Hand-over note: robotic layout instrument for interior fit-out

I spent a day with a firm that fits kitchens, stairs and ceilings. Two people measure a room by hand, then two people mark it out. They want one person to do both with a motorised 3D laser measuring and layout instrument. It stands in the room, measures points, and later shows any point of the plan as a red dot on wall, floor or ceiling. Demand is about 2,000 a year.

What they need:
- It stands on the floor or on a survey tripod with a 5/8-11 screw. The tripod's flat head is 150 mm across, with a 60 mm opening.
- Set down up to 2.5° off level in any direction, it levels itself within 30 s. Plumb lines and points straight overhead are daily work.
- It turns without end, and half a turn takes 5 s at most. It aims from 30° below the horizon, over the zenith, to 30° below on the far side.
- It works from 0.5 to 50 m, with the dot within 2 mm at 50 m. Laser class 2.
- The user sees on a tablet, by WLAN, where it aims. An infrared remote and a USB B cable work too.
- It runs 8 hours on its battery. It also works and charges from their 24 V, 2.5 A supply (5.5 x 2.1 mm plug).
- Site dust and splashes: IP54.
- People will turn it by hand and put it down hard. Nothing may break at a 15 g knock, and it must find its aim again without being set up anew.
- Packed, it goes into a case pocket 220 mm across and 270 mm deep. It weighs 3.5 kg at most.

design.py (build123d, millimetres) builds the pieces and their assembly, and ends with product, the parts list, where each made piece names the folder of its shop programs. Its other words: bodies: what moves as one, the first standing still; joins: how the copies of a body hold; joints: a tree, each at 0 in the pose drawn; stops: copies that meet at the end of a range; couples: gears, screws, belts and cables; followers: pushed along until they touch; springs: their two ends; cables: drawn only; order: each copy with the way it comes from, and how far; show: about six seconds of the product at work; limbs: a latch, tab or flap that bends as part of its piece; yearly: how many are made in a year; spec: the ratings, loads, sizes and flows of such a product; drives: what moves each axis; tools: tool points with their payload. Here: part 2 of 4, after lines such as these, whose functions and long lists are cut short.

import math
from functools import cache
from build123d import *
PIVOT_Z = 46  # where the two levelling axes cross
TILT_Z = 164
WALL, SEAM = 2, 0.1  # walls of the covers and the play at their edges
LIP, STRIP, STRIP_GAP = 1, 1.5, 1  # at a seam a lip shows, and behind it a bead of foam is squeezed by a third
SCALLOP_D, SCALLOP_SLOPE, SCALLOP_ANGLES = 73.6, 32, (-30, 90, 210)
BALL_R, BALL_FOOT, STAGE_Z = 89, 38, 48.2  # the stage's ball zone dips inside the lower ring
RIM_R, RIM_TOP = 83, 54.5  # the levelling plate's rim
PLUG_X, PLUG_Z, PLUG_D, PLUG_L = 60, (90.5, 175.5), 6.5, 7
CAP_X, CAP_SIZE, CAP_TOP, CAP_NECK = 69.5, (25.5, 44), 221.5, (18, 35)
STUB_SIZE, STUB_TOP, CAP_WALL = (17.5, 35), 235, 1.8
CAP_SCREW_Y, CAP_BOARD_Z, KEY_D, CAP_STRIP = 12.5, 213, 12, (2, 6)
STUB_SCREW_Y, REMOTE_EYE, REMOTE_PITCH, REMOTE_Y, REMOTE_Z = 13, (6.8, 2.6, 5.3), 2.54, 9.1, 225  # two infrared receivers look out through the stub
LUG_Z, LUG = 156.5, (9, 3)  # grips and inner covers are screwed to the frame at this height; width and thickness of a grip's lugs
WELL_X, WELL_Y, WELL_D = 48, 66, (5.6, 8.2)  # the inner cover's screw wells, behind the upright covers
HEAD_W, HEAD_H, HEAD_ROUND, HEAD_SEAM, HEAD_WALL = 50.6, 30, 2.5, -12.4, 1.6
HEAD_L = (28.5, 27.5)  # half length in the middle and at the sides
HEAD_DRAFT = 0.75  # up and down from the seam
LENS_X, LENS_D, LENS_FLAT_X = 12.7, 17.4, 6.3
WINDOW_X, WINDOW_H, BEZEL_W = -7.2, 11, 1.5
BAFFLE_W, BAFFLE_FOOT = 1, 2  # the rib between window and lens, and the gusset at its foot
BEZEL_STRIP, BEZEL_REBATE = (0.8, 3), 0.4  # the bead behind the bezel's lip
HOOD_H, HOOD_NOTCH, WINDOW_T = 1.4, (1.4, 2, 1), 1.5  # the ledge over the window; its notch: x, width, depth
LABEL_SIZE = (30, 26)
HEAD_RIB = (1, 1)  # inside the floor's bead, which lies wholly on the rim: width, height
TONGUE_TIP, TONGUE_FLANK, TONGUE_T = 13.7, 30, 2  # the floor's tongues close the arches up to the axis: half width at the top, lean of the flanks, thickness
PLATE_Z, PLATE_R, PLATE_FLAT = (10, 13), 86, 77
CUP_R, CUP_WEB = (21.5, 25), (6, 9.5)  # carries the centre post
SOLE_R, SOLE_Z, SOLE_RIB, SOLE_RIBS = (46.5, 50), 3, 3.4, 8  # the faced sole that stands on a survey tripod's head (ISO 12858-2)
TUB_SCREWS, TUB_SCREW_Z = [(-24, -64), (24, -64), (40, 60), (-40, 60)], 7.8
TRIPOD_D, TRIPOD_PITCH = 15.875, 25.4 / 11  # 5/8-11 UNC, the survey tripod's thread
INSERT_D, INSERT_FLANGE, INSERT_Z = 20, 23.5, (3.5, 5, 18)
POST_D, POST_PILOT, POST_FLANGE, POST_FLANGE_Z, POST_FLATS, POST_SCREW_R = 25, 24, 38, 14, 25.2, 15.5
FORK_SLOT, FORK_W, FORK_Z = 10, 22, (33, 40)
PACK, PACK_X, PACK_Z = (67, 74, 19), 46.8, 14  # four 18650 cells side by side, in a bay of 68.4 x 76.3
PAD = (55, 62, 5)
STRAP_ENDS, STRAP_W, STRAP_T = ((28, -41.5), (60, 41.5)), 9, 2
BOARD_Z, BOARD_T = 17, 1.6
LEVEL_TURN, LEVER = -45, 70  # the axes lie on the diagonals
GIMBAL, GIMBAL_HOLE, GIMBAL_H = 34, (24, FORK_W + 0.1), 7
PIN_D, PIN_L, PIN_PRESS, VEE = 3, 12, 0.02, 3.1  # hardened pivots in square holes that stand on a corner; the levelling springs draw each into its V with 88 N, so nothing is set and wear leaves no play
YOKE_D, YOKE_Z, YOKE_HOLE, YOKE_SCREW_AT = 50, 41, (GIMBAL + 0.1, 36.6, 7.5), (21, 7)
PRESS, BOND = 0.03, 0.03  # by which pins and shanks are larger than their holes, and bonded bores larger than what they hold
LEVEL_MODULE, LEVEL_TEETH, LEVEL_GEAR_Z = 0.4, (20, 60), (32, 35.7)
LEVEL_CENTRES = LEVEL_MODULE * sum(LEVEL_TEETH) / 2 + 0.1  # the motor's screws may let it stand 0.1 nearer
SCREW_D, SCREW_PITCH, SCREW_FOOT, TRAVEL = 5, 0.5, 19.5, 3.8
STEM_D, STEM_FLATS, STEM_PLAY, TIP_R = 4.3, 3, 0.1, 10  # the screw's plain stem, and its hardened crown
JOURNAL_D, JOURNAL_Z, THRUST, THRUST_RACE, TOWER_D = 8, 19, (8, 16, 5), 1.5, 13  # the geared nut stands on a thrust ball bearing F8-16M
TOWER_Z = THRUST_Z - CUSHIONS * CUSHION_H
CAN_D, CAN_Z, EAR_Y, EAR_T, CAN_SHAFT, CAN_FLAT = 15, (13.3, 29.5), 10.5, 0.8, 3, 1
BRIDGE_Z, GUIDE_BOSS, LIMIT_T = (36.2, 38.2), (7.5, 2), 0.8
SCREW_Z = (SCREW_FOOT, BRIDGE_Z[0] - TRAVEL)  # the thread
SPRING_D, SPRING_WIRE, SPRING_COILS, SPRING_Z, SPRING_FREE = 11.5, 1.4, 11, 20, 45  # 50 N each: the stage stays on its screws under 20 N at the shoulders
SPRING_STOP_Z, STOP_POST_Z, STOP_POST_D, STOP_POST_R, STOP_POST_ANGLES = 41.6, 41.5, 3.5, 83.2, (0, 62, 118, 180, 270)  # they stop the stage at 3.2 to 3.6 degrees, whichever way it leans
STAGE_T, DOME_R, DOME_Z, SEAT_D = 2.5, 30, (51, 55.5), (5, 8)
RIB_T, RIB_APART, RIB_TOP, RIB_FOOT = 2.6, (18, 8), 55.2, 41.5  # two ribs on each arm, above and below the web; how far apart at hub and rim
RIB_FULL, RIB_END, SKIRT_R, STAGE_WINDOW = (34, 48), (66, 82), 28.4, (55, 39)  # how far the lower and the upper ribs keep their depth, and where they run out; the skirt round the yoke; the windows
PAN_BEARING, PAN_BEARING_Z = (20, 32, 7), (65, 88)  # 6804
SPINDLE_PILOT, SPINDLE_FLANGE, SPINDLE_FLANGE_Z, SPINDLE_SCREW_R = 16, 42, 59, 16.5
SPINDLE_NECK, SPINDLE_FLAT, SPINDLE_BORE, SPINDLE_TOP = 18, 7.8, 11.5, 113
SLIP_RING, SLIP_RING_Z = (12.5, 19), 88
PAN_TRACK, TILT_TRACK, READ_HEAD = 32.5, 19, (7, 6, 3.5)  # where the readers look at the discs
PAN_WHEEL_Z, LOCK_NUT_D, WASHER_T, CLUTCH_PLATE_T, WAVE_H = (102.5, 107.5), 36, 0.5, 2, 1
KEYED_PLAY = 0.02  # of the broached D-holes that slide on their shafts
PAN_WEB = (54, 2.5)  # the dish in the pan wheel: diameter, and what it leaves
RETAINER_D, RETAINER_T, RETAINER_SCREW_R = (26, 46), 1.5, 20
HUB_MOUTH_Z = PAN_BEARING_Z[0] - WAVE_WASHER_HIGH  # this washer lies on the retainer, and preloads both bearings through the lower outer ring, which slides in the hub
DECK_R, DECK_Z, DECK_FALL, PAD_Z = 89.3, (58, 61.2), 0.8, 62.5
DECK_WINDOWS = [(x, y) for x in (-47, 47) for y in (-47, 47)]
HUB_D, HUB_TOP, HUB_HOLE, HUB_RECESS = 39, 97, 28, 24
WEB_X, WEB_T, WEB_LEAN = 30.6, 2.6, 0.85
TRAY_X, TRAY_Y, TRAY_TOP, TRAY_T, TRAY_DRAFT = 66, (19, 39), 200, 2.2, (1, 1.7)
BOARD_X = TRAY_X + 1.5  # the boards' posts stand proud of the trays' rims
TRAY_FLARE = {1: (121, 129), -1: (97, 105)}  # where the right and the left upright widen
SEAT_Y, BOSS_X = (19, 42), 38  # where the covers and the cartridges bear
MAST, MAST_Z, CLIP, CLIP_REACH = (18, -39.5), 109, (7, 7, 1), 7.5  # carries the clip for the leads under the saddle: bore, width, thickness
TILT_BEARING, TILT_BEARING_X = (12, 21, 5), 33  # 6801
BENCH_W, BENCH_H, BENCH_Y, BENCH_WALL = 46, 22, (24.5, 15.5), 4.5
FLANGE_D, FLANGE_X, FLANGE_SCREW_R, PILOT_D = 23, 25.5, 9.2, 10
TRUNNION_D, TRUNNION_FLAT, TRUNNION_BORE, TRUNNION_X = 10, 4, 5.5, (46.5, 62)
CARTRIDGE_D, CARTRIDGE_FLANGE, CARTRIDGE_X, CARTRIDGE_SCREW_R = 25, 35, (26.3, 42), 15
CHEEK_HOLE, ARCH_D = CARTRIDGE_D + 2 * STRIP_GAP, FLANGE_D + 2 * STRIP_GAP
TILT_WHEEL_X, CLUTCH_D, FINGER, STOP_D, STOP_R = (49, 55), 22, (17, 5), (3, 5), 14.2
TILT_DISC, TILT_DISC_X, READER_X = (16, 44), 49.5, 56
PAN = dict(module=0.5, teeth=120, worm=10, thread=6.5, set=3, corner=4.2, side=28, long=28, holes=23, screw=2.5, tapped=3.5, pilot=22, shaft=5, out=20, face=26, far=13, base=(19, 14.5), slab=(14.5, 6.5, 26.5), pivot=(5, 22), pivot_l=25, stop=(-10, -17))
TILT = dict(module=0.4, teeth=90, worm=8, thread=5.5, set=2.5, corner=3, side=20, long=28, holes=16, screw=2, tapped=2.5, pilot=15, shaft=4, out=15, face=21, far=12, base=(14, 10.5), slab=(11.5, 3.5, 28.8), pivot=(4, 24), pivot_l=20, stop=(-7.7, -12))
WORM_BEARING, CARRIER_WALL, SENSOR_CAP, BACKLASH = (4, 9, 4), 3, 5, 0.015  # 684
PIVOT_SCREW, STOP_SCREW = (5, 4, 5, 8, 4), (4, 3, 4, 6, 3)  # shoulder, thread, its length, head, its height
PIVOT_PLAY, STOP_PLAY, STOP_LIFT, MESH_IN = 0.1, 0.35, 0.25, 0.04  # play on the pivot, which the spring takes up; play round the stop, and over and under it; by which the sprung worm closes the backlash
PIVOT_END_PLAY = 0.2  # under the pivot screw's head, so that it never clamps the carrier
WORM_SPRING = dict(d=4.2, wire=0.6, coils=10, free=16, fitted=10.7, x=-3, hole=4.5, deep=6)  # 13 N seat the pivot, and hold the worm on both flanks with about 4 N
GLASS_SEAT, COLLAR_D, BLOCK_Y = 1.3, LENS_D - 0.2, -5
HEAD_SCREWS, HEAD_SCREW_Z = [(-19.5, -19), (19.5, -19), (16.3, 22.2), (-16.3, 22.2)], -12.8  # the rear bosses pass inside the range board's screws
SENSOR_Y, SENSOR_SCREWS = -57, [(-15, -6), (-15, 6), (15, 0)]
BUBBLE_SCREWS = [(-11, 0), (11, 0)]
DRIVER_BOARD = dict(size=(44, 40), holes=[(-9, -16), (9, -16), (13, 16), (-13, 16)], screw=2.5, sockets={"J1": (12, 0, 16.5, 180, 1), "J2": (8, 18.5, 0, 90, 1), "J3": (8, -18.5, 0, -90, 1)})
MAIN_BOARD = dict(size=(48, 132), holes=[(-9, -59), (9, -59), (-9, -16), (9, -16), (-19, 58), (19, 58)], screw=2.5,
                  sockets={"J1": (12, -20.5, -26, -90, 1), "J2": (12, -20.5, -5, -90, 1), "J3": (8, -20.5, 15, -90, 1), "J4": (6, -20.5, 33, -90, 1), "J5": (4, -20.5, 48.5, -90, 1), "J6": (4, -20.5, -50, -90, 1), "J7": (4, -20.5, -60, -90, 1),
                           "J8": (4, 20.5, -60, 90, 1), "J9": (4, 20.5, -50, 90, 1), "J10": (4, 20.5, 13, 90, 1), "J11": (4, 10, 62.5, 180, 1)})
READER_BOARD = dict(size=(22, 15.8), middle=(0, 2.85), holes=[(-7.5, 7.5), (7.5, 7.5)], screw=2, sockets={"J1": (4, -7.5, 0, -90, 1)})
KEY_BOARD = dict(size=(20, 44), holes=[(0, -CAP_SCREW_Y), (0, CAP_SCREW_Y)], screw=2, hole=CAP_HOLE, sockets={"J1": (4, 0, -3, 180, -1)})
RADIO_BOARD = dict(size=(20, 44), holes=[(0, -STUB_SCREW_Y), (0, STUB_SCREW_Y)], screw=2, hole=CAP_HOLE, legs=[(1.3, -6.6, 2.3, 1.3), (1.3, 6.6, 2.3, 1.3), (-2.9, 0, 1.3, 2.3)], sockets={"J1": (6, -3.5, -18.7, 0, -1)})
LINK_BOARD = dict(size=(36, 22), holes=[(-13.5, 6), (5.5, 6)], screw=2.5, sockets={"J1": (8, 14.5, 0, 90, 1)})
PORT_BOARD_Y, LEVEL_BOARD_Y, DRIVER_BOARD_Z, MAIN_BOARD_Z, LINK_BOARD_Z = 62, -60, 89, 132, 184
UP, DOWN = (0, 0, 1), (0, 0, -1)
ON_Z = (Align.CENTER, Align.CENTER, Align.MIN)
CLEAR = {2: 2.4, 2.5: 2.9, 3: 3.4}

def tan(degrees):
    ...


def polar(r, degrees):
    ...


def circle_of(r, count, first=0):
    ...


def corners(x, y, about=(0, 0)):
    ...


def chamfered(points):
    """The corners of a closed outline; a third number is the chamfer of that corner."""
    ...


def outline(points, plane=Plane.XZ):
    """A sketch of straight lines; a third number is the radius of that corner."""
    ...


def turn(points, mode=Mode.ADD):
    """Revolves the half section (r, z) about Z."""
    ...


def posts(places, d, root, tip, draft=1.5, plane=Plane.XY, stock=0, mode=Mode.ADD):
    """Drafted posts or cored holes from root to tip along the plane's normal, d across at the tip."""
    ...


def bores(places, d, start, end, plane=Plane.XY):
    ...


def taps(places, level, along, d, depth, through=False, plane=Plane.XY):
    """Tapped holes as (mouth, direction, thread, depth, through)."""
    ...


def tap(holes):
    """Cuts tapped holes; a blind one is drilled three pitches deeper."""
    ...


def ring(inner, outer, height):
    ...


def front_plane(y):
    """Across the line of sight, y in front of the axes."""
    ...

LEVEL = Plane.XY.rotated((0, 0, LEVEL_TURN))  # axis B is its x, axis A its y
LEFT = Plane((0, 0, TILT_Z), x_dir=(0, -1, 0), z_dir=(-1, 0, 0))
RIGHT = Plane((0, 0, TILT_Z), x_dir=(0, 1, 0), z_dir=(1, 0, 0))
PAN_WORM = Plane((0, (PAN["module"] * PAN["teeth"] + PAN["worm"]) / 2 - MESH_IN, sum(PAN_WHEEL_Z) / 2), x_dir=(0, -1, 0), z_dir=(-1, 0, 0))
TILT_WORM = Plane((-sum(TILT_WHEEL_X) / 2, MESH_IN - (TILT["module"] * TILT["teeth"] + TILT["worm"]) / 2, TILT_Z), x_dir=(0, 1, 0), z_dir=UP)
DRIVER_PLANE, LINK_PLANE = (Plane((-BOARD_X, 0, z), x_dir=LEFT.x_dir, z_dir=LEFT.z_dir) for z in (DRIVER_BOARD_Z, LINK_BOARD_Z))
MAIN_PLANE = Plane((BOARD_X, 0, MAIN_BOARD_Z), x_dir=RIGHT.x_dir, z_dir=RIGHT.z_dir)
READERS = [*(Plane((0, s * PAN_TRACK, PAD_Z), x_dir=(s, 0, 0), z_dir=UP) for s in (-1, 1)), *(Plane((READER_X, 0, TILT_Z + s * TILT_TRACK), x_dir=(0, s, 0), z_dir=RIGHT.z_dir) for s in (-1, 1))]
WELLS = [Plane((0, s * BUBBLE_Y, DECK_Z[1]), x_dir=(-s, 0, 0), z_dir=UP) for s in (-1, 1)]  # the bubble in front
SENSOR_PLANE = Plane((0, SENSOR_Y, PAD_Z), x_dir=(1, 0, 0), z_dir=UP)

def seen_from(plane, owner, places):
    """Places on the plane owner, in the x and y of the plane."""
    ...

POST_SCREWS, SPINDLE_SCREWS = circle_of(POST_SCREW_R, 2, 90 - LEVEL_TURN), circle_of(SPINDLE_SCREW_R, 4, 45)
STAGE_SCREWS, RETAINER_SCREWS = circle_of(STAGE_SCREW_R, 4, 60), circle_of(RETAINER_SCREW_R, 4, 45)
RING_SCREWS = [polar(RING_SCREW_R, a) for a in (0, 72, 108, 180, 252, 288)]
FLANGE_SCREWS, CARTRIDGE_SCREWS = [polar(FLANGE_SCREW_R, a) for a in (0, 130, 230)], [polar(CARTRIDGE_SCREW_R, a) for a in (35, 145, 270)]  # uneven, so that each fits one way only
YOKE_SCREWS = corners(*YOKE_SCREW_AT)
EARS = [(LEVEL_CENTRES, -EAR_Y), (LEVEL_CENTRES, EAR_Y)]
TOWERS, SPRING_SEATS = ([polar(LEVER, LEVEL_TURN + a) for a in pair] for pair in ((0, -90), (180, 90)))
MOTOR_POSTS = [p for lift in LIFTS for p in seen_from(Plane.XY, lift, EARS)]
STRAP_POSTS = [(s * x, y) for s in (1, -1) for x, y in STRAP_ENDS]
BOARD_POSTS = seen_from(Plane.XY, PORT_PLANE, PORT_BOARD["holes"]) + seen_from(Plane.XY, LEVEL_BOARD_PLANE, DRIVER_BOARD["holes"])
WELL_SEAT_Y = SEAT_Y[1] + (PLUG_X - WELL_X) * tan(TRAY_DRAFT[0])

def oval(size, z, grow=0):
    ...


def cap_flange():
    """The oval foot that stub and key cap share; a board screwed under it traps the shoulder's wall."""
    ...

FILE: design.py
CAP_SCREWS = KEY_BOARD["holes"]


def make_stub():
    """Of dark polycarbonate that passes infrared light."""
    with BuildPart() as room:
        loft([oval(CAP_NECK, CAP_BOARD_Z, -1.5), oval(CAP_NECK, STUB_TOP - CAP_WALL, -2.1)], ruled=True)
        with BuildSketch(Plane.XY.offset(STUB_TOP)):  # bosses for the board's screws
            with GridLocations(0, 2 * STUB_SCREW_Y + 6, 1, 2):
                SlotCenterToCenter(6, 4.4, rotation=90)
        extrude(amount=CAP_BOARD_Z - 1 - STUB_TOP, taper=0.65, mode=Mode.SUBTRACT)
    with BuildPart() as stub:
        add(cap_flange())
        with BuildSketch(Plane.XY.offset(CAP_TOP - 1)):
            RectangleRounded(*STUB_SIZE, 3.5)
        extrude(amount=STUB_TOP - CAP_TOP + 1, taper=1.5)
        fillet(stub.edges().group_by(Axis.Z)[-1], 2)
        add(room.part, mode=Mode.SUBTRACT)
        posts(RADIO_BOARD["holes"], 1.7, CAP_BOARD_Z, CAP_BOARD_Z + 7, 0.5, mode=Mode.SUBTRACT)
    return stub.part


def make_key_cap():
    with BuildPart() as cap:
        add(cap_flange())
        loft([oval(CAP_NECK, CAP_BOARD_Z, -1.6), oval(CAP_NECK, CAP_TOP - CAP_WALL, -1.8)], ruled=True, mode=Mode.SUBTRACT)
        posts(CAP_SCREWS, 4.8, CAP_TOP - 1, CAP_BOARD_Z, 1)
        posts(CAP_SCREWS, 1.7, CAP_BOARD_Z, CAP_BOARD_Z + 6.3, 0.5, mode=Mode.SUBTRACT)
        bores([(0, 0)], KEY_D + 0.3, CAP_TOP - CAP_WALL - 1, CAP_TOP)
    return cap.part


# ======== Head covers, about the tilt axis


def head_plan(inset, z=0):
    """Convex at both ends."""
    x, middle, side = HEAD_W / 2 - inset, HEAD_L[0] - inset, HEAD_L[1] - inset
    with BuildSketch(Plane.XY.offset(z)) as sketch:
        with BuildLine():
            for way in (1, -1):
                ThreePointArc((-way * x, way * side), (0, way * middle), (way * x, way * side))
                Line((way * x, way * side), (way * x, -way * side))
        make_face()
    return sketch.sketch


@cache
def head_body(inset=0):
    with BuildPart() as body:
        loft([head_plan(abs(z - HEAD_SEAM) * tan(HEAD_DRAFT) + inset, z) for z in (inset - HEAD_H / 2, HEAD_SEAM, HEAD_H / 2 - inset)], ruled=True)
        ends = [e for e in body.edges() if abs(e.center().Z) > HEAD_H / 2 - inset - 0.1 and abs(e.center().Y) > HEAD_L[1] / 2]
        fillet(ends, HEAD_ROUND - inset)
    return body.part


def keyhole(y, grow=0):
    """The outline of lens and window together."""
    with BuildSketch(front_plane(y)) as sketch:
        with Locations((WINDOW_X - grow, 0)):
            RectangleRounded(LENS_X - WINDOW_X + grow, WINDOW_H + 2 * grow, max(0.4 + grow, 0.3), align=(Align.MIN, Align.CENTER))
        with Locations((LENS_X, 0)):
            Circle(LENS_D / 2 + grow)
    return sketch.sketch


def tongue_outline(grow=0):
    """Seen from the side; it ends one gap under the axis."""
    top, tip = grow - STRIP_GAP, TONGUE_TIP + grow * tan(45 - TONGUE_FLANK / 2)
    foot = tip + (top - HEAD_SEAM) * tan(TONGUE_FLANK)
    return [(-foot, HEAD_SEAM), (foot, HEAD_SEAM), (tip, top), (-tip, top)]


def trunnion_arch(grow=0):
    """The opening in the head's side for a trunnion's flange, and for the floor's tongue with its bead."""
    with BuildSketch(Plane.YZ) as sketch:
        Circle(ARCH_D / 2 + grow)
        Polygon(*tongue_outline(STRIP_GAP + grow), align=None)
    return sketch.sketch


def head_seam_room(inset, low, high):
    """What lies so far within the head's walls, between two heights above the seam."""
    with BuildPart() as room:
        with BuildSketch(Plane.XY.offset(HEAD_SEAM + low)):
            add(head_plan(inset))
        extrude(amount=high - low)
    return room.part


def make_head_shell():
    with BuildPart() as shell:
        add(head_body())
        add(head_body(HEAD_WALL), mode=Mode.SUBTRACT)
        split(bisect_by=Plane.XY.offset(HEAD_SEAM + SEAM), keep=Keep.TOP)
        add(head_seam_room(HEAD_WALL / 2, 0, STRIP_GAP), mode=Mode.SUBTRACT)
        posts(HEAD_SCREWS[2:], 4, HEAD_H / 2 - 1, -BENCH_H / 2, 0.65)
        posts(HEAD_SCREWS[2:], 1.6, -BENCH_H / 2, 7 - BENCH_H / 2, 0.8, mode=Mode.SUBTRACT)
        extrude(trunnion_arch(), HEAD_W, both=True, mode=Mode.SUBTRACT)
        extrude(keyhole(BENCH_Y[0], BEZEL_W + SEAM), 6, mode=Mode.SUBTRACT)
    return shell.part


def make_head_floor():
    land, (rib_w, rib_h), foot = HEAD_WALL / 2 + STRIP, HEAD_RIB, tongue_outline()[1][0]
    with BuildPart() as tongues:
        with BuildSketch(Plane.XY.offset(HEAD_SEAM)):
            with GridLocations(HEAD_W - TONGUE_T, 0, 2, 1):
                Rectangle(TONGUE_T, 2 * HEAD_L[1])
        extrude(amount=-HEAD_SEAM, taper=HEAD_DRAFT)
        extrude(outline(tongue_outline(), Plane.YZ), HEAD_W, both=True, mode=Mode.INTERSECT)
    with BuildPart() as rib:
        add(head_seam_room(land, 0, rib_h))
        Box(HEAD_W, 2 * foot, HEAD_H, mode=Mode.SUBTRACT)
    with BuildPart() as floor:
        add(head_body())
        split(bisect_by=Plane.XY.offset(HEAD_SEAM), keep=Keep.BOTTOM)
        add([tongues.part, rib.part])
        add(head_seam_room(land + rib_w, HEAD_WALL - HEAD_H / 2 - HEAD_SEAM, rib_h), mode=Mode.SUBTRACT)
        bores([(0, 0)], ARCH_D, -HEAD_W, HEAD_W, Plane.YZ)
        posts(HEAD_SCREWS, 7, 1 - HEAD_H / 2, -BENCH_H / 2, 1)
        posts(HEAD_SCREWS, 4.6, -HEAD_H / 2, HEAD_SCREW_Z, 1, mode=Mode.SUBTRACT)
        bores(HEAD_SCREWS, CLEAR[2], -HEAD_H / 2, -BENCH_H / 2)
        with BuildSketch(Plane.XY.offset(-HEAD_H / 2)):
            RectangleRounded(*LABEL_SIZE, 2)
        extrude(amount=0.3, mode=Mode.SUBTRACT)
    return floor.part


def make_bezel():
    """Bonded round the bench's collar; it carries the window, and its rim holds the shell's front down."""
    with BuildPart() as bezel:
        extrude(keyhole(BENCH_Y[0], BEZEL_W - BEZEL_REBATE), BEZEL_STRIP[1])
        extrude(keyhole(HEAD_L[0], BEZEL_W), BENCH_Y[0] + BEZEL_STRIP[1] - HEAD_L[0])
        extrude(keyhole(BENCH_Y[0] + GLASS_SEAT), 5, mode=Mode.SUBTRACT)
        extrude(keyhole(BENCH_Y[0], -0.8), 5, mode=Mode.SUBTRACT)
        x, z = LENS_FLAT_X - BAFFLE_W, WINDOW_H / 2
        baffle = [(LENS_FLAT_X, -z - 0.8), (LENS_FLAT_X, z + 0.8), (x, z + 0.8), (x, BAFFLE_FOOT - z), (x - BAFFLE_FOOT - 0.8, -z - 0.8)]
        extrude(outline(baffle, front_plane(HEAD_L[0])), HEAD_L[0] - BENCH_Y[0] - GLASS_SEAT, dir=(0, 1, 0))
        for start, height, depth in ((0, HOOD_H + 0.8, GLASS_SEAT), (GLASS_SEAT, HOOD_H, WINDOW_T)):  # the window's upper seat, and the ledge
            with BuildSketch(front_plane(BENCH_Y[0] + start)):
                with Locations((WINDOW_X, z)):
                    Rectangle(LENS_FLAT_X - WINDOW_X, height, align=(Align.MIN, Align.MAX))
            extrude(amount=depth)
        bores([(LENS_X, 0)], LENS_D, BENCH_Y[0], BENCH_Y[0] + GLASS_SEAT, Plane.XZ)
        with BuildSketch(front_plane(BENCH_Y[0] + GLASS_SEAT + WINDOW_T)):
            with Locations((HOOD_NOTCH[0], z - HOOD_H)):
                Rectangle(HOOD_NOTCH[1], HOOD_H - 0.2, align=(Align.CENTER, Align.MIN))
        extrude(amount=-HOOD_NOTCH[2], mode=Mode.SUBTRACT)
    return bezel.part


# ======== Base and levelling


def gear_outline(module, teeth):
    """Involute teeth of 20 degrees, the first on +x."""
    pitch = module * teeth / 2
    base, root, tip = pitch * math.cos(math.radians(20)), pitch - 1.25 * module, pitch + module

    def half(r):
        roll = math.acos(min(base / r, 1))
        return math.degrees((math.pi * module / 2 - BACKLASH) / (2 * pitch) + tan(20) - math.radians(20) - math.tan(roll) + roll)

    edges = []
    for k in range(teeth):
        a, b = k * 360 / teeth, (k + 1) * 360 / teeth
        rise, fall = ([polar(r, a + side * half(r)) for r in (root, pitch, tip)] for side in (-1, 1))
        edges += [Edge.make_three_point_arc(*rise), Edge.make_line(rise[2], fall[2]), Edge.make_three_point_arc(*fall[::-1]), Edge.make_line(fall[0], polar(root, b - half(root)))]
    return Face(Wire(edges))


BASE_TAPS = [*taps(MOTOR_POSTS, CAN_Z[1], -1, 2, 6), *taps(STRAP_POSTS, PACK_Z + PACK[2], -1, 3, 6), *taps(BOARD_POSTS, BOARD_Z, -1, 2.5, BOARD_Z - PLATE_Z[0], True), *taps(TUB_SCREWS, PLATE_Z[1] + 2, -1, 3, 5, True)]


def base_plate_casting(stock=0):
    with BuildPart() as plate:
        with BuildSketch(Plane.XY.offset(PLATE_Z[0])):
            Circle(PLATE_R)
            RegularPolygon(PLATE_FLAT, 3, major_radius=False, rotation=SCALLOP_ANGLES[0] + 60, mode=Mode.INTERSECT)
            Circle(CUP_R[0] + 1, mode=Mode.SUBTRACT)
            with GridLocations(2 * (SOLE_R[1] + 13), 0, 2, 1):
                RectangleRounded(20, 44, 6, mode=Mode.SUBTRACT)
            with Locations((0, PORT_BOARD_Y)):
                RectangleRounded(38, 18, 6, mode=Mode.SUBTRACT)
        extrude(amount=PLATE_Z[1] - PLATE_Z[0])
        bore, sole = POST_PILOT / 2 - stock, SOLE_Z - stock
        turn([(bore, CUP_WEB[0]), (CUP_R[0] - 1.2, CUP_WEB[0]), (CUP_R[0] - 0.2, CUP_WEB[0] - 1), (CUP_R[0], sole), (CUP_R[1] - 0.45, sole), (CUP_R[1], PLATE_Z[0]), (CUP_R[1], PLATE_Z[1]), (CUP_R[0], PLATE_Z[1]),
              (CUP_R[0] - 0.3, CUP_WEB[1] + 1.3), (CUP_R[0] - 1.1, CUP_WEB[1] + 0.5), (bore, CUP_WEB[1] + 0.5)])
        turn([(SOLE_R[0], PLATE_Z[0]), (SOLE_R[0] + 0.45, sole), (SOLE_R[1] - 0.25, sole), (SOLE_R[1], PLATE_Z[0])])
        for k in range(SOLE_RIBS):
            with BuildSketch(Plane.XY.offset(PLATE_Z[0]).rotated((0, 0, (k + 0.5) * 360 / SOLE_RIBS))):
                with Locations((CUP_R[1] - 2, 0)):
                    Rectangle(SOLE_R[0] - CUP_R[1] + 4, SOLE_RIB, align=(Align.MIN, Align.CENTER))
            extrude(amount=sole - PLATE_Z[0], taper=3.6)
        posts(TOWERS, TOWER_D, PLATE_Z[1], TOWER_Z, stock=stock)
        posts(TOWERS, 4, TOWER_Z + 1, SCREW_Z[0] - TRAVEL + 0.5, 2, mode=Mode.SUBTRACT)
        posts(MOTOR_POSTS, 4.8, PLATE_Z[1], CAN_Z[1])
        posts(STRAP_POSTS, 6.2, PLATE_Z[1], PACK_Z + PACK[2])
        posts(BOARD_POSTS, 5.5, PLATE_Z[1], BOARD_Z, 3)
        posts(TUB_SCREWS, 7, PLATE_Z[1], PLATE_Z[1] + 2, 3)
        posts(SPRING_SEATS, SPRING_D + 1.5, PLATE_Z[1], SPRING_Z, 2)
        posts(SPRING_SEATS, SPRING_D - 2 * SPRING_WIRE - 0.8, SPRING_Z, SPRING_Z + 3, 5)
        posts(SPRING_SEATS, 5, SPRING_Z + 3, SPRING_STOP_Z)  # stop the stage when a hand pushes it off its screws
        posts(SPRING_SEATS, 6, PLATE_Z[0], SPRING_Z - 1.5, 4, mode=Mode.SUBTRACT)
        posts([polar(STOP_POST_R, angle) for angle in STOP_POST_ANGLES], STOP_POST_D, PLATE_Z[1], STOP_POST_Z)  # so do these; two of them keep the packs in
    return plate.part


def make_base_plate():
    with BuildPart() as plate:
        add(base_plate_casting())
        bores([(0, 0)], POST_FLANGE + 2, CUP_WEB[1], PLATE_Z[0])
        bores(TOWERS, JOURNAL_D, TOWER_Z, JOURNAL_Z - 1.5)
        bores(TOWERS, SCREW_D + 0.6, TOWER_Z, SCREW_Z[0] - TRAVEL)
        bores(POST_SCREWS, CLEAR[3], *CUP_WEB, LEVEL)
        tap(BASE_TAPS)
    return plate.part


TRIPOD_INSERT = [(TRIPOD_D / 2, INSERT_Z[0], 0.5), (INSERT_FLANGE / 2, INSERT_Z[0], 0.3), (INSERT_FLANGE / 2, INSERT_Z[1]), (INSERT_D / 2 - 0.7, INSERT_Z[1]), (INSERT_D / 2 - 0.7, INSERT_Z[1] + 2), (INSERT_D / 2, INSERT_Z[1] + 2), (INSERT_D / 2, INSERT_Z[2], 0.6), (TRIPOD_D / 2, INSERT_Z[2])]


def make_tripod_insert():
    with BuildPart() as insert:
        turn(TRIPOD_INSERT)
    return insert.part


POST_TOP = PIVOT_Z + GIMBAL_H / 2
CENTRE_POST = [(INSERT_D / 2, INSERT_Z[1]), (POST_PILOT / 2 - 0.02, INSERT_Z[1], 0.5), (POST_PILOT / 2 - 0.02, CUP_WEB[1]), (POST_FLANGE / 2, CUP_WEB[1], 0.5), (POST_FLANGE / 2, POST_FLANGE_Z, 0.3), (POST_D / 2, POST_FLANGE_Z), (POST_D / 2, POST_TOP, 0.5), (0, POST_TOP),
               (0, FORK_Z[0] - 5), (INSERT_D / 2 - 0.5, FORK_Z[0] - 5), (INSERT_D / 2 - 0.5, INSERT_Z[2] + 2), (INSERT_D / 2, INSERT_Z[2] + 2)]
POST_TAPS = taps(POST_SCREWS, CUP_WEB[1], 1, 3, POST_FLANGE_Z - CUP_WEB[1], True)
VEE_LIFT = (VEE - PIN_D) / math.sqrt(2)  # of a square hole's middle over its pin


def make_centre_post():
    """Takes the tripod's pull below; its fork carries axis A, and lets the cable through."""
    with BuildPart() as post:
        turn(CENTRE_POST)
        Box(POST_FLATS, POST_FLANGE + 2, POST_TOP + 1, align=ON_Z, rotation=(0, 0, -LEVEL_TURN), mode=Mode.INTERSECT)  # passes between the packs
        with Locations((0, 0, FORK_Z[0])):
            Box(POST_D + 2, FORK_SLOT, POST_TOP, align=ON_Z, mode=Mode.SUBTRACT)
        with Locations(*[(0, s * (FORK_W / 2 + 5), FORK_Z[1]) for s in (-1, 1)]):
            Box(POST_D, 10, POST_TOP, align=ON_Z, mode=Mode.SUBTRACT)
        bores([(0, PIVOT_Z)], PIN_D - PIN_PRESS, -FORK_W, FORK_W, Plane.XZ)
        tap(POST_TAPS)
    return post.part


def gimbal_sketch():
    with BuildSketch() as sketch:
        RectangleRounded(GIMBAL, GIMBAL, 7)
        RectangleRounded(*GIMBAL_HOLE, 3.5, mode=Mode.SUBTRACT)
    return sketch.sketch


def make_gimbal_ring():
    """The stage pulls it up: the post's pins lie in the lower V of their holes, the yoke's in the upper one."""
    with BuildPart() as gimbal:
        extrude(gimbal_sketch(), GIMBAL_H / 2, both=True)
        for plane, lift in ((Plane.XZ, VEE_LIFT), (Plane.YZ, -VEE_LIFT)):
            with BuildSketch(plane):
                with Locations((0, lift)):
                    Rectangle(VEE, VEE, rotation=45)
            extrude(amount=GIMBAL, both=True, mode=Mode.SUBTRACT)
    return gimbal.part


def yoke_sketch():
    with BuildSketch() as sketch:
        Circle(YOKE_D / 2 - 0.08)
        RectangleRounded(*YOKE_HOLE, mode=Mode.SUBTRACT)
    return sketch.sketch


def make_gimbal_yoke():
    """Carries the pivots of axis B."""
    with BuildPart() as yoke:
        extrude(yoke_sketch().moved(Location((0, 0, YOKE_Z))), DOME_Z[0] - YOKE_Z)
        bores(YOKE_SCREWS, CLEAR[2.5], YOKE_Z, DOME_Z[0])
        bores([(0, PIVOT_Z)], PIN_D - PIN_PRESS, -YOKE_D, YOKE_D, Plane.YZ)
    return yoke.part


STAGE_BOSS_Z = STAGE_Z + 5
SEATS = [(LEVER, 0), (0, -LEVER)]
STAGE_TAPS = [*taps(SPINDLE_SCREWS, DOME_Z[1], -1, 3, DOME_Z[1] - DOME_Z[0], True), *taps(YOKE_SCREWS, DOME_Z[1], -1, 2.5, DOME_Z[1] - DOME_Z[0], True), *taps(STAGE_SCREWS, STAGE_BOSS_Z, -1, 2.5, STAGE_BOSS_Z - STAGE_Z, True)]


def stage_rib(side, root, tip, end):
    """One rib of the arm on +x. It grows from the web at root, reaches tip at the hub, and runs out at end."""
    start, stop, way = Vector(YOKE_D / 2 + 0.3, side * RIB_APART[0] / 2), Vector(RIM_R - 2, side * RIB_APART[1] / 2), math.copysign(1, tip - root)
    with BuildPart() as rib:
        with BuildSketch(Plane((start + stop) / 2 + (0, 0, root), x_dir=stop - start, z_dir=(0, 0, way))):
            Rectangle((stop - start).length, RIB_T + abs(tip - root) * tan(1.5))
        extrude(amount=abs(tip - root), taper=1.5)
        extrude(outline([(0, root), (end, root), (RIB_FULL[way > 0], tip), (0, tip)]), RIB_APART[0], both=True, mode=Mode.INTERSECT)
    return rib.part


def levelling_plate_casting(stock=0):
    top, bore, seat = STAGE_Z + STAGE_T, SPINDLE_PILOT / 2 - stock, YOKE_D / 2 - stock
    ribs = [stage_rib(side, *run) for side in (-1, 1) for run in ((top, RIB_TOP, RIB_END[1]), (STAGE_Z, RIB_FOOT, RIB_END[0]))]
    with BuildPart() as plate:
        turn([(bore, DOME_Z[0] - stock), (seat - 0.1 * bool(stock), DOME_Z[0] - stock), (seat, STAGE_Z + 1 + stock), (YOKE_D / 2 + 0.5, STAGE_Z + 0.5), (YOKE_D / 2 + 0.75, RIB_FOOT), (SKIRT_R, RIB_FOOT), (SKIRT_R + 0.2, STAGE_Z - 1), (SKIRT_R + 1.2, STAGE_Z),
              (RIM_R, STAGE_Z), (RIM_R - 0.2, RIM_TOP), (RIM_R - 2.3, RIM_TOP), (RIM_R - 2.5, top + 1), (RIM_R - 3.5, top), (DOME_R + 2, top), (DOME_R, DOME_Z[1] - 1), (DOME_R - 0.1, DOME_Z[1] + stock), (bore, DOME_Z[1] + stock)])
        posts(circle_of(STAGE_WINDOW[0], 4, 45), STAGE_WINDOW[1], top + 1, STAGE_Z - 1, 5, mode=Mode.SUBTRACT)
        posts(STAGE_SCREWS, 6.5, top, STAGE_BOSS_Z, 3)
        posts(SEATS, 10, top, STAGE_BOSS_Z, 3)
        posts([(-x, -y) for x, y in SEATS], SPRING_D - 2 * SPRING_WIRE - 0.8, STAGE_Z, STAGE_Z - 2.5, 5)
        for angle in range(0, 360, 90):
            add(ribs, rotation=(0, 0, angle))
    return plate.part


def make_levelling_plate():
    with BuildPart() as plate:
        add(levelling_plate_casting())
        bores(SEATS, SEAT_D[0], STAGE_Z, STAGE_BOSS_Z)
        tap(STAGE_TAPS)
    return plate.part


SEAT = [(0, PIVOT_Z), (SEAT_D[1] / 2, PIVOT_Z, 0.3), (SEAT_D[1] / 2, STAGE_Z), ((SEAT_D[0] + PRESS) / 2, STAGE_Z), ((SEAT_D[0] + PRESS) / 2, STAGE_BOSS_Z - 0.4, 0.4), (0, STAGE_BOSS_Z - 0.4)]


def make_seat():
    with BuildPart() as seat:
        turn(SEAT)
    return seat.part


TIP_SAG = TIP_R - math.sqrt(TIP_R ** 2 - STEM_D ** 2 / 4)
LEVEL_SCREW = [(0, SCREW_Z[0]), (SCREW_D / 2, SCREW_Z[0], 0.4), (SCREW_D / 2, SCREW_Z[1]), (STEM_D / 2, SCREW_Z[1]), (STEM_D / 2, PIVOT_Z - TIP_SAG), (0, PIVOT_Z)]


def stem_section(play=0):
    with BuildSketch() as sketch:
        Circle((STEM_D + play) / 2)
        Rectangle(STEM_FLATS + play, SCREW_D, mode=Mode.INTERSECT)
    return sketch.sketch


def make_level_screw():
    """Only its plain stem slides in the bridge; the thread's end is the upper stop."""
    with BuildPart() as screw:
        with BuildSketch(Plane.XZ):
            with BuildLine():
                Polyline(*chamfered(LEVEL_SCREW)[:-1])
                TangentArc(LEVEL_SCREW[-1], LEVEL_SCREW[-2], tangent=(1, 0))
                Line(LEVEL_SCREW[-1], LEVEL_SCREW[0])
            make_face()
        revolve(axis=Axis.Z)
        with Locations(*[(side * (STEM_FLATS + SCREW_D) / 2, 0, SCREW_Z[1]) for side in (-1, 1)]):
            Box(SCREW_D, SCREW_D, PIVOT_Z, align=ON_Z, mode=Mode.SUBTRACT)
    return screw.part


PINION_R, GEAR_R = (LEVEL_MODULE * (teeth + 2) / 2 for teeth in LEVEL_TEETH)
GEARED_NUT = [(SCREW_D / 2, JOURNAL_Z), (JOURNAL_D / 2 - 0.02, JOURNAL_Z, 0.4), (JOURNAL_D / 2 - 0.02, LEVEL_GEAR_Z[0]), (GEAR_R, LEVEL_GEAR_Z[0]), (GEAR_R, LEVEL_GEAR_Z[1]), (SCREW_D / 2, LEVEL_GEAR_Z[1])]
PINION = [(CAN_FLAT, LEVEL_GEAR_Z[0] - 0.3), (PINION_R, LEVEL_GEAR_Z[0] - 0.3), (PINION_R, LEVEL_GEAR_Z[1] - 0.1), (CAN_FLAT, LEVEL_GEAR_Z[1] - 0.1)]


def spur_gear(blank, teeth):
    with BuildPart() as gear:
        turn(blank)
        extrude(gear_outline(LEVEL_MODULE, teeth), PIVOT_Z, dir=UP, mode=Mode.INTERSECT)
    return gear.part


def make_geared_nut():
    return spur_gear(GEARED_NUT, LEVEL_TEETH[1])


def make_pinion():
    """It slides on by hand: the shaft's flat drives it, and retaining compound keeps it on."""
    with BuildPart() as pinion:
        add(spur_gear(PINION, LEVEL_TEETH[0]))
        extrude(keyed_hole(CAN_SHAFT, CAN_FLAT, BOND), PIVOT_Z, mode=Mode.SUBTRACT)
    return pinion.part


def make_level_bridge():
    """Holds the geared nut down, and keeps the screw from turning by both flats of its stem."""
    with BuildPart() as bridge:
        with BuildSketch(Plane.XY.offset(BRIDGE_Z[0])):
            Circle(6)
            with Locations((LEVEL_CENTRES, 0)):
                SlotCenterToCenter(2 * EAR_Y, 6, rotation=90)
            Polygon((0, -5.5), (LEVEL_CENTRES, -EAR_Y), (LEVEL_CENTRES, EAR_Y), (0, 5.5), align=None)
        extrude(amount=BRIDGE_Z[1] - BRIDGE_Z[0])
        posts(EARS, 4.8, BRIDGE_Z[0], CAN_Z[1] + EAR_T, 1)
        posts([(0, 0)], GUIDE_BOSS[0], BRIDGE_Z[1], BRIDGE_Z[1] + GUIDE_BOSS[1], 2)
        bores(EARS, CLEAR[2], CAN_Z[1], BRIDGE_Z[1])
        extrude(stem_section(STEM_PLAY), PIVOT_Z, mode=Mode.SUBTRACT)
    return bridge.part


def d_hole(d, flat):
    with BuildSketch() as sketch:
        Circle(d / 2)
        with Locations((flat, 0)):
            Rectangle(d, d, align=(Align.MIN, Align.CENTER), mode=Mode.SUBTRACT)
    return sketch.sketch


STRAP_L = math.dist(*STRAP_ENDS)

def make_battery_strap():
    with BuildPart() as strap:
        with BuildSketch():
            SlotCenterToCenter(STRAP_L, STRAP_W)
            with GridLocations(STRAP_L, 0, 2, 1):
                Circle(CLEAR[3] / 2, mode=Mode.SUBTRACT)
        extrude(amount=STRAP_T)
    return strap.part


def make_battery_pad():
    """Foam tape, adhesive on both faces: it keeps the pack's sleeve clear of the posts, and the strap presses it down."""
    with BuildPart() as pad:
        with BuildSketch():
            RectangleRounded(*PAD)
        extrude(amount=PACK_Z - PLATE_Z[1] + 0.5)
    return pad.part


def make_level_spring():
    return ring(SPRING_D - 2 * SPRING_WIRE, SPRING_D, STAGE_Z - SPRING_Z)


# ======== Pan

PAN_NUT_Z = PAN_BEARING_Z[1] + PAN_BEARING[2]
PAN_FACE_Z = PAN_WHEEL_Z[0] - WASHER_T
PAN_PLATE_Z = PAN_WHEEL_Z[0] + PAN_WEB[1] + WASHER_T
SPINDLE = [(SPINDLE_BORE / 2, DOME_Z[1] - 3, 0.5), (SPINDLE_PILOT / 2 - 0.01, DOME_Z[1] - 3, 0.5), (SPINDLE_PILOT / 2 - 0.01, DOME_Z[1]), (SPINDLE_FLANGE / 2 - 0.02, DOME_Z[1], 0.3), (SPINDLE_FLANGE / 2 - 0.02, SPINDLE_FLANGE_Z, 0.5), (11.5, SPINDLE_FLANGE_Z), (11.5, PAN_BEARING_Z[0]),
           (PAN_BEARING[0] / 2, PAN_BEARING_Z[0]), (PAN_BEARING[0] / 2, PAN_FACE_Z - 0.3, 0.6), (SPINDLE_NECK / 2, PAN_FACE_Z - 0.3), (SPINDLE_NECK / 2, SPINDLE_TOP, 0.6),
           (SLIP_RING[0] / 2 + 0.05, SPINDLE_TOP, 0.5), (SLIP_RING[0] / 2 + 0.05, SLIP_RING_Z), (SPINDLE_BORE / 2, SLIP_RING_Z)]
SINK_D = 6.8  # for ISO 10642 M3


def make_spindle():
    with BuildPart() as spindle:
        turn(SPINDLE)
        with Locations((SPINDLE_FLAT + 2, 0, PAN_PLATE_Z - 1)):
            Box(4, SPINDLE_NECK, 20, align=ON_Z, mode=Mode.SUBTRACT)
        with Locations(*[(x, y, SPINDLE_FLANGE_Z) for x, y in SPINDLE_SCREWS]):
            CounterSinkHole(CLEAR[3] / 2, SINK_D / 2, SPINDLE_FLANGE_Z - DOME_Z[1], 90)
    return spindle.part


SPACER_L = PAN_BEARING_Z[1] - PAN_BEARING_Z[0] - PAN_BEARING[2]
INNER_SPACER = [(PAN_BEARING[0] / 2 + 0.05, 0, 0.3), (11.5, 0), (11.5, SPACER_L), (PAN_BEARING[0] / 2 + 0.05, SPACER_L, 0.3)]


def make_inner_spacer():
    with BuildPart() as spacer:
        turn(INNER_SPACER)
    return spacer.part


def make_retainer():
    with BuildPart() as retainer:
        add(ring(*RETAINER_D, RETAINER_T))
        bores(RETAINER_SCREWS, CLEAR[2], 0, RETAINER_T)
    return retainer.part


LOCK_NUT = [(PAN_BEARING[0] / 2, PAN_NUT_Z), (11.7, PAN_NUT_Z), (11.7, HUB_TOP + 0.4), (LOCK_NUT_D / 2, HUB_TOP + 0.4, 0.3), (LOCK_NUT_D / 2, PAN_FACE_Z, 0.3), (PAN_BEARING[0] / 2, PAN_FACE_Z)]
LOCK_SCREW_Z, LOCK_NUT_AF = (HUB_TOP + 0.4 + PAN_FACE_Z) / 2, 32
LOCK_NUT_TAPS = [((LOCK_NUT_AF / 2, 0, LOCK_SCREW_Z), (-1, 0, 0), 2.5, (LOCK_NUT_AF - PAN_BEARING[0]) / 2, True)]


def make_lock_nut():
    """Clamps the pan bearings; its top is the clutch's lower face."""
    with BuildPart() as nut:
        turn(LOCK_NUT)
        Box(LOCK_NUT_AF, LOCK_NUT_D + 2, SPINDLE_TOP, align=ON_Z, mode=Mode.INTERSECT)
        tap(LOCK_NUT_TAPS)
    return nut.part


def helix_angle(drive):
    return math.degrees(math.atan(drive["module"] / drive["worm"]))


def wheel_blank(drive, bore, width, web=None):
    tip, r, half = drive["module"] * (drive["teeth"] + 2) / 2, bore / 2 + 0.025, width / 2
    dish = [(web[0] / 2, half, 0.3), (web[0] / 2, web[1] - half, 0.5), (r, web[1] - half, 0.3)] if web else [(r, half, 0.3)]
    return [(r, -half, 0.3), (tip, -half), (tip, half), *dish]


PAN_WHEEL = wheel_blank(PAN, SPINDLE_NECK, PAN_WHEEL_Z[1] - PAN_WHEEL_Z[0], PAN_WEB)
TILT_WHEEL = wheel_blank(TILT, TRUNNION_D, TILT_WHEEL_X[1] - TILT_WHEEL_X[0])


def worm_wheel(drive, blank):
    """It slips between friction washers when the axis is forced."""
    half = blank[2][1]
    twist = math.degrees(half * tan(helix_angle(drive)) / (drive["module"] * drive["teeth"] / 2))
    teeth = gear_outline(drive["module"], drive["teeth"])
    with BuildPart() as wheel:
        loft([Location((0, 0, s * half), (0, 0, s * twist)) * teeth for s in (-1, 1)], ruled=True, clean=False)
        bore = [p for p in chamfered(blank) if p[0] < blank[1][0]]
        turn([(0, half), *bore[2:], *bore[:2], (0, -half)], Mode.SUBTRACT)
    return wheel.part


def make_pan_wheel():
    return worm_wheel(PAN, PAN_WHEEL)


def make_tilt_wheel():
    return worm_wheel(TILT, TILT_WHEEL)


def make_pan_friction_washer():
    return ring(SPINDLE_NECK + 3, LOCK_NUT_AF, WASHER_T)


def make_tilt_friction_washer():
    return ring(TRUNNION_D + 0.5, CLUTCH_D - 1, WASHER_T)


def keyed_hole(shaft, flat, play):
    return d_hole(shaft + play, flat + play / 2)


def clutch_plate(d, shaft, flat, play, finger=None):
    with BuildPart() as plate:
        with BuildSketch():
            Circle(d / 2)
            if finger:
                RectangleRounded(*finger, 1, align=(Align.MIN, Align.CENTER))
            add(keyed_hole(shaft, flat, play), mode=Mode.SUBTRACT)
        extrude(amount=CLUTCH_PLATE_T)
    return plate.part


def make_pan_clutch_plate(play=KEYED_PLAY):
    return clutch_plate(LOCK_NUT_AF + 1, SPINDLE_NECK, SPINDLE_FLAT, play)


def make_tilt_clutch_plate(play=KEYED_PLAY):
    return clutch_plate(CLUTCH_D, TRUNNION_D, TRUNNION_FLAT, play)


def make_stop_plate(play=BOND):
    """The clutch's fixed face. It slides on over the trunnion's flat, and a removable retaining compound fills its play."""
    return clutch_plate(CLUTCH_D, TRUNNION_D, TRUNNION_FLAT, play, FINGER)


def worm_blank(drive):
    m, reach, far = drive["module"], drive["thread"], drive["far"]
    tip, neck, start, floor = drive["worm"] / 2 + m, drive["worm"] / 2 - 1.25 * m - 0.15, CARRIER_WALL + 0.5 - drive["face"], drive["out"] - drive["face"] + 0.7
    journal, bore = WORM_BEARING[0] / 2, drive["shaft"] / 2
    return [(bore, start, 0.3), (tip, start, 0.3), (tip, -reach - 3), (neck, -reach - 3), (neck, -reach), (tip, -reach), (tip, reach), (journal + 0.6, reach), (journal + 0.6, far), (journal, far), (journal, far + WORM_BEARING[2], 0.3),
            (0, far + WORM_BEARING[2]), (0, floor), (bore, floor)]


def worm_taps(drive):
    hub = drive["worm"] / 2 + drive["module"]
    return [((0, hub, CARRIER_WALL + 4.5 - drive["face"]), (0, -1, 0), drive["set"], hub - drive["shaft"] / 2 + 0.5, True)]


def worm_groove(drive):
    """Half its width at the root, and the root's radius."""
    m = drive["module"]
    return math.pi * m / 4 - 1.25 * m * tan(20) + BACKLASH / 2, drive["worm"] / 2 - 1.25 * m


def worm(drive):
    """One right-hand start."""
    lead, (half, root), deep = math.pi * drive["module"], worm_groove(drive), 2.25 * drive["module"] + 0.1
    section = outline([(root, -half), (root + deep, -half - deep * tan(20)), (root + deep, half + deep * tan(20)), (root, half)])
    one_turn = Solid.sweep(section.face(), Wire([Edge.make_helix(lead, lead, drive["worm"] / 2)]), is_frenet=True)
    turns = math.ceil(drive["thread"] / lead + 0.3)
    with BuildPart() as part:
        turn(worm_blank(drive))
        for k in range(-turns, turns):
            add(one_turn.moved(Location((0, 0, k * lead))), mode=Mode.SUBTRACT, clean=False)
        tap(worm_taps(drive))
    return part.part


def make_pan_worm():
    return worm(PAN)


def make_tilt_worm():
    return worm(TILT)


CHEEK = WORM_BEARING[1] / 2 + 2


def carrier_plan(drive):
    """The carrier's outline, seen along its y."""
    half, face, far, (back, front, end), (x, z) = drive["side"] / 2 + 0.5, -drive["face"], drive["far"], drive["slab"], drive["pivot"]
    nose = x + PIVOT_SCREW[0] / 2 + 2
    near = [(-back, face), (half, face), (half, face + CARRIER_WALL), (front, face + CARRIER_WALL, drive["corner"])]
    wall = [(front, far, 2.5), (CHEEK, far)] if CHEEK > front else [(CHEEK, far - 2)]
    return outline([*near, *wall, (nose, z - 2), (nose, end, 3), (-CHEEK, end), (-CHEEK, far), (-back, drive["stop"][1] + 4)])


def stop_notch(drive):
    """Open to the back, square to the line from the pivot: only its end meets the stop screw."""
    (x, z), (pivot_x, pivot_z), width = drive["stop"], drive["pivot"], STOP_SCREW[0] + 2 * STOP_PLAY
    away = 90 + math.degrees(math.atan2(pivot_z - z, pivot_x - x))
    with BuildSketch(Plane.XZ) as sketch:
        with Locations((x, z)):
            Circle(width / 2)
            Rectangle(2 * width, width, away, align=(Align.MIN, Align.CENTER))
    return sketch.sketch


def carrier_top(drive):
    """Of the block that holds bearing, pivot and spring."""
    return drive["pivot_l"] - PIVOT_END_PLAY - drive["base"][0]


def carrier(drive):
    """Holds motor and worm bearing in line, and swings the worm into the wheel."""
    half, face, far, (bottom, top), end = drive["side"] / 2 + 0.5, -drive["face"], drive["far"], drive["base"], drive["slab"][2]
    with BuildPart() as part:
        extrude(carrier_plan(drive).moved(Location((0, -bottom, 0))), bottom + half - 0.5, dir=(0, 1, 0))
        with Locations((0, -top, face + CARRIER_WALL)):
            Box(3 * half, 3 * half, far - face - CARRIER_WALL, align=(Align.CENTER, Align.MIN, Align.MIN), mode=Mode.SUBTRACT)
        with Locations((0, carrier_top(drive), far)):
            Box(3 * half, half, end, align=(Align.CENTER, Align.MIN, Align.MIN), mode=Mode.SUBTRACT)
        bores([(0, 0)], drive["pilot"] + 0.05, face, face + CARRIER_WALL)
        bores(corners(drive["holes"] / 2, drive["holes"] / 2), drive["screw"] + 0.2, face, face + CARRIER_WALL)
        bores([(0, 0)], WORM_BEARING[1] + BOND, far, far + WORM_BEARING[2] + 1)
        bores([(WORM_SPRING["x"], 0)], WORM_SPRING["hole"], end, end - WORM_SPRING["deep"])
        bores([drive["pivot"]], PIVOT_SCREW[0] + PIVOT_PLAY, -half, bottom, Plane.XZ)
        extrude(stop_notch(drive).moved(Location((0, -bottom, 0))), bottom - top, dir=(0, 1, 0), mode=Mode.SUBTRACT)
    return part.part


def stop_length(drive):
    return drive["base"][0] - drive["base"][1] + 2 * STOP_LIFT


def make_worm_spring():
    return ring(WORM_SPRING["d"] - 2 * WORM_SPRING["wire"], WORM_SPRING["d"], WORM_SPRING["fitted"])


def spring_foot(drive):
    return Vector(WORM_SPRING["x"], 0, drive["slab"][2] - WORM_SPRING["deep"])


def make_pan_carrier():
    return carrier(PAN)


def make_tilt_carrier():
    return carrier(TILT)


# ======== U-frame


def web_plane(side, offset=0):
    """The inner face of an upright's web."""
    return Plane((side * (WEB_X + offset), 0, DECK_Z[1]), z_dir=(side, 0, -tan(WEB_LEAN)))


def deck_plane(side):
    """Outside the webs the deck falls, for the die's slides."""
    return Plane((side * WEB_X, 0, DECK_Z[1]), z_dir=(side * tan(DECK_FALL), 0, 1))


def side_plane(side):
    return Plane((0, 0, 0), x_dir=(0, side, 0), z_dir=(side, 0, 0))


def tray_outline(side, x, grow):
    (narrow, wide), (low, high) = TRAY_Y, TRAY_FLARE[side]
    half = [(narrow + grow, DECK_Z[0] + 1), (narrow + grow, low - 0.7 * grow, 5 - grow), (wide + grow, high - 0.7 * grow, 7 + grow), (wide + grow, TRAY_TOP + grow, 8 + grow)]
    return outline(half + [(-p[0], *p[1:]) for p in half[::-1]], side_plane(side).offset(x))


def carrier_mounts(drive, worm_plane, plane):
    return seen_from(plane, worm_plane, [(x, 0, z) for x, z in (drive["pivot"], drive["stop"])])


PAN_POSTS, PAN_POST_Z = carrier_mounts(PAN, PAN_WORM, Plane.XY), PAN_WORM.origin.Z - PAN["base"][0]
TILT_PADS = carrier_mounts(TILT, TILT_WORM, side_plane(-1))
CARRIER_SCREWS = ((PIVOT_SCREW, 0), (STOP_SCREW, STOP_LIFT))  # and how far the seat of each lies under the carrier's sole
PAN_READER_PADS = [p for reader in READERS[:2] for p in seen_from(Plane.XY, reader, READER_BOARD["holes"])]
TILT_READER_POSTS = [p for reader in READERS[2:] for p in seen_from(side_plane(1), reader, READER_BOARD["holes"])]
SENSOR_PADS = seen_from(Plane.XY, SENSOR_PLANE, SENSOR_SCREWS)
TRAY_POSTS = {1: seen_from(side_plane(1), MAIN_PLANE, MAIN_BOARD["holes"]), -1: seen_from(side_plane(-1), DRIVER_PLANE, DRIVER_BOARD["holes"]) + seen_from(side_plane(-1), LINK_PLANE, LINK_BOARD["holes"])}
RING_BOSS_Z = DECK_Z[0] + 5.5
FRAME_TAPS = [
    *taps(RETAINER_SCREWS, HUB_MOUTH_Z, 1, 2, 5.5), *taps(RING_SCREWS, DECK_Z[0], 1, 2.5, RING_BOSS_Z - DECK_Z[0], True),
    *taps(PAN_READER_PADS + SENSOR_PADS, DECK_Z[0], 1, 2, PAD_Z - DECK_Z[0], True),
    *taps([p for well in WELLS for p in seen_from(Plane.XY, well, BUBBLE_SCREWS)], DECK_Z[0], 1, 2, DECK_Z[1] - DECK_Z[0], True),
    *taps([MAST], MAST_Z, -1, 3, 5.5), *taps(TILT_READER_POSTS, READER_X, -1, 2, 5.5, plane=side_plane(1)),
    *(hole for post, pad, (screw, lower) in zip(PAN_POSTS, TILT_PADS, CARRIER_SCREWS) for hole in taps([post], PAN_POST_Z - lower, -1, screw[1], 6) + taps([pad], BOSS_X - lower, -1, screw[1], 6.2, True, side_plane(-1))),
    *(hole for side, axis in ((1, RIGHT), (-1, LEFT)) for hole in taps(TRAY_POSTS[side], BOARD_X, -1, 2.5, 5.5, plane=side_plane(side)) + taps(CARTRIDGE_SCREWS, BOSS_X, -1, 2, 6.2, True, axis)),
    *(((x * out, y * seat, z), (0, -y, 0), 2.5, 6.5, True) for x, y in corners(1, 1) for out, seat, z in (*zip((PLUG_X, PLUG_X), SEAT_Y, PLUG_Z), (PLUG_X, SEAT_Y[1], LUG_Z), (WELL_X, WELL_SEAT_Y, LUG_Z)))]


def upright(side, stock):
    """A tray that opens outward, with the bosses that its slide forms."""
    plane, root = side_plane(side), WEB_X - 2
    outer, inner = ((PLUG_X - x) * tan(TRAY_DRAFT[0]) for x in (root, TRAY_X)), (-TRAY_T - (PLUG_X - x) * tan(TRAY_DRAFT[1]) for x in (root, TRAY_X + 1))
    with BuildPart() as room:
        loft([tray_outline(side, x, grow) for x, grow in zip((root, TRAY_X + 1), inner)], ruled=True)
        split(bisect_by=web_plane(side, WEB_T), keep=Keep.TOP)
        fillet([e for e in room.faces().sort_by(Axis(plane.origin, plane.z_dir))[0].edges() if e.center().Z > DECK_Z[1]], 1.5)
    with BuildPart() as tray:
        loft([tray_outline(side, x, grow) for x, grow in zip((root, TRAY_X), outer)], ruled=True)
        add(room.part, mode=Mode.SUBTRACT)
        for y, z, width in ((SEAT_Y[0] - 3.5, PLUG_Z[0], 10.5), (SEAT_Y[1] - 2.5, PLUG_Z[1], 10.5), (SEAT_Y[1] - 2.5, LUG_Z, LUG[0])):  # ribs for the screws of covers and grips
            for way in (-1, 1):
                with BuildSketch(plane.offset(root)):
                    with Locations((way * y, z)):
                        RectangleRounded(5 + 2 * (PLUG_X - root) * tan(TRAY_DRAFT[0]), width, 1.5)
                extrude(amount=TRAY_X - root, taper=TRAY_DRAFT[0])
        posts([(0, TILT_Z)], CARTRIDGE_FLANGE + 1.5, root, BOSS_X, 3, plane, stock)
        posts(TRAY_POSTS[side], 5.5, root, BOARD_X, 1.2, plane)
        if side > 0:
            posts(TILT_READER_POSTS, 4.8, root, READER_X, 1.5, plane)
        else:
            for pad, (_, lower) in zip(TILT_PADS, CARRIER_SCREWS):
                posts([pad], 10, root, BOSS_X - lower, 3, plane, stock)
            posts(seen_from(plane, PAN_WORM, [spring_foot(PAN)]), 8, root, WEB_X + 4, 3, plane)  # the pan worm's spring bears on this ear, the tilt worm's on the tray's top
        with BuildSketch(plane.offset(root)):  # rib out to the rim
            with Locations((0, DECK_Z[0] + 0.5)):
                Polygon((-4.5, 0), (4.5, 0), (4.5, 5.7), (-4.5, 5.7), align=None)
        with BuildSketch(plane.offset(DECK_R - 3)):
            with Locations((0, DECK_Z[0] + 0.5)):
                Polygon((-3.5, 0), (3.5, 0), (3.5, 4.8), (-3.5, 4.8), align=None)
        loft(ruled=True)
        split(bisect_by=web_plane(side), keep=Keep.TOP)
        posts([(0, TILT_Z)], CARTRIDGE_D - 1.5, BOSS_X + 1, WEB_X, 2, plane, mode=Mode.SUBTRACT)
    return tray.part


@cache
def frame_casting(stock=0):
    top, seat, hub = DECK_Z[1], HUB_MOUTH_Z - stock, HUB_D / 2
    with BuildPart() as frame:
        turn([(0, DECK_Z[0]), (DECK_R - 0.15, DECK_Z[0]), (DECK_R, top), (0, top)])
        for side in (-1, 1):
            split(bisect_by=deck_plane(side), keep=Keep.BOTTOM)
        turn([(0, top), (HUB_RECESS + 3, top), (HUB_RECESS + 2.8, top + 3.5), (HUB_RECESS + 1, top + 5), (hub + 1.6, top + 5), (hub + 0.6, top + 6), (hub, HUB_TOP), (0, HUB_TOP)])
        with BuildSketch(Plane.XY.offset(top)):  # bosses for the retainer's screws
            with PolarLocations(RETAINER_SCREW_R - 1, 4, 45):
                SlotOverall(10, 6.5)
        extrude(amount=12, taper=2)
        with BuildSketch(Plane.XY.offset(top - 1)):  # rib from the hub to both webs
            Rectangle(2 * WEB_X + 4, 4.2)
        extrude(amount=PAN_BEARING_Z[1] - top, taper=1.5)
        for post, (screw, lower) in zip(PAN_POSTS, CARRIER_SCREWS):
            posts([post], screw[1] + 4, top, PAN_POST_Z - lower)
        posts([MAST], 6.2, top, MAST_Z, 1.2)
        posts(PAN_READER_PADS + SENSOR_PADS, 5, top, PAD_Z, 5)
        posts([p for p in RING_SCREWS if abs(p[0]) < WEB_X], 7, top, RING_BOSS_Z, 3)
        add([upright(side, stock) for side in (-1, 1)])
        turn([(0, DECK_Z[0]), (HUB_RECESS + 0.3, DECK_Z[0]), (HUB_RECESS, seat), (PAN_BEARING[1] / 2 - 0.3, seat), (PAN_BEARING[1] / 2 - 0.9, PAN_NUT_Z - stock), (HUB_HOLE / 2 + 0.2 + 0.1 * stock, PAN_NUT_Z - stock), (HUB_HOLE / 2, HUB_TOP), (0, HUB_TOP)], Mode.SUBTRACT)
        posts(DECK_WINDOWS, 27, DECK_Z[0], top + 0.5, 5, mode=Mode.SUBTRACT)
        with Locations(*[(0, s * PAN_TRACK, DECK_Z[0]) for s in (-1, 1)]):  # windows for the readers
            Box(10, 8, top - DECK_Z[0], align=ON_Z, mode=Mode.SUBTRACT)
    return frame.part


def make_u_frame():
    with BuildPart() as frame:
        add(frame_casting())
        turn([(0, HUB_MOUTH_Z), (PAN_BEARING[1] / 2 + 0.4, HUB_MOUTH_Z), (PAN_BEARING[1] / 2, HUB_MOUTH_Z + 0.4), (PAN_BEARING[1] / 2, PAN_NUT_Z), (0, PAN_NUT_Z)], Mode.SUBTRACT)
        bores([(0, 0)], CARTRIDGE_D, -BOSS_X, BOSS_X, RIGHT)
        tap(FRAME_TAPS)
    return frame.part


# ======== Tilt

TILT_SEAT_X = TILT_BEARING_X + TILT_BEARING[2] + 0.5
TRUNNION = [(TRUNNION_BORE / 2, BENCH_W / 2 - 2, 0.5), (PILOT_D / 2 - 0.01, BENCH_W / 2 - 2, 0.3), (PILOT_D / 2 - 0.01, BENCH_W / 2), (FLANGE_D / 2, BENCH_W / 2, 0.2), (FLANGE_D / 2, FLANGE_X, 0.2), (7, FLANGE_X), (7, TILT_BEARING_X, 0.2),
            (TILT_BEARING[0] / 2, TILT_BEARING_X), (TILT_BEARING[0] / 2, TILT_SEAT_X), (TILT_BEARING[0] / 2 - 0.15, TILT_SEAT_X + 0.6), (TILT_BEARING[0] / 2 - 0.15, TRUNNION_X[0], 0.2),
            (TRUNNION_D / 2, TRUNNION_X[0]), (TRUNNION_D / 2, TRUNNION_X[1], 0.5), (TRUNNION_BORE / 2, TRUNNION_X[1], 0.3)]


def make_trunnion():
    with BuildPart() as trunnion:
        turn(TRUNNION)
        with Locations((TRUNNION_FLAT + 2, 0, TRUNNION_X[0])):
            Box(4, TRUNNION_D + 2, 20, align=ON_Z, mode=Mode.SUBTRACT)
        bores(FLANGE_SCREWS, CLEAR[2], BENCH_W / 2, FLANGE_X)
    return trunnion.part
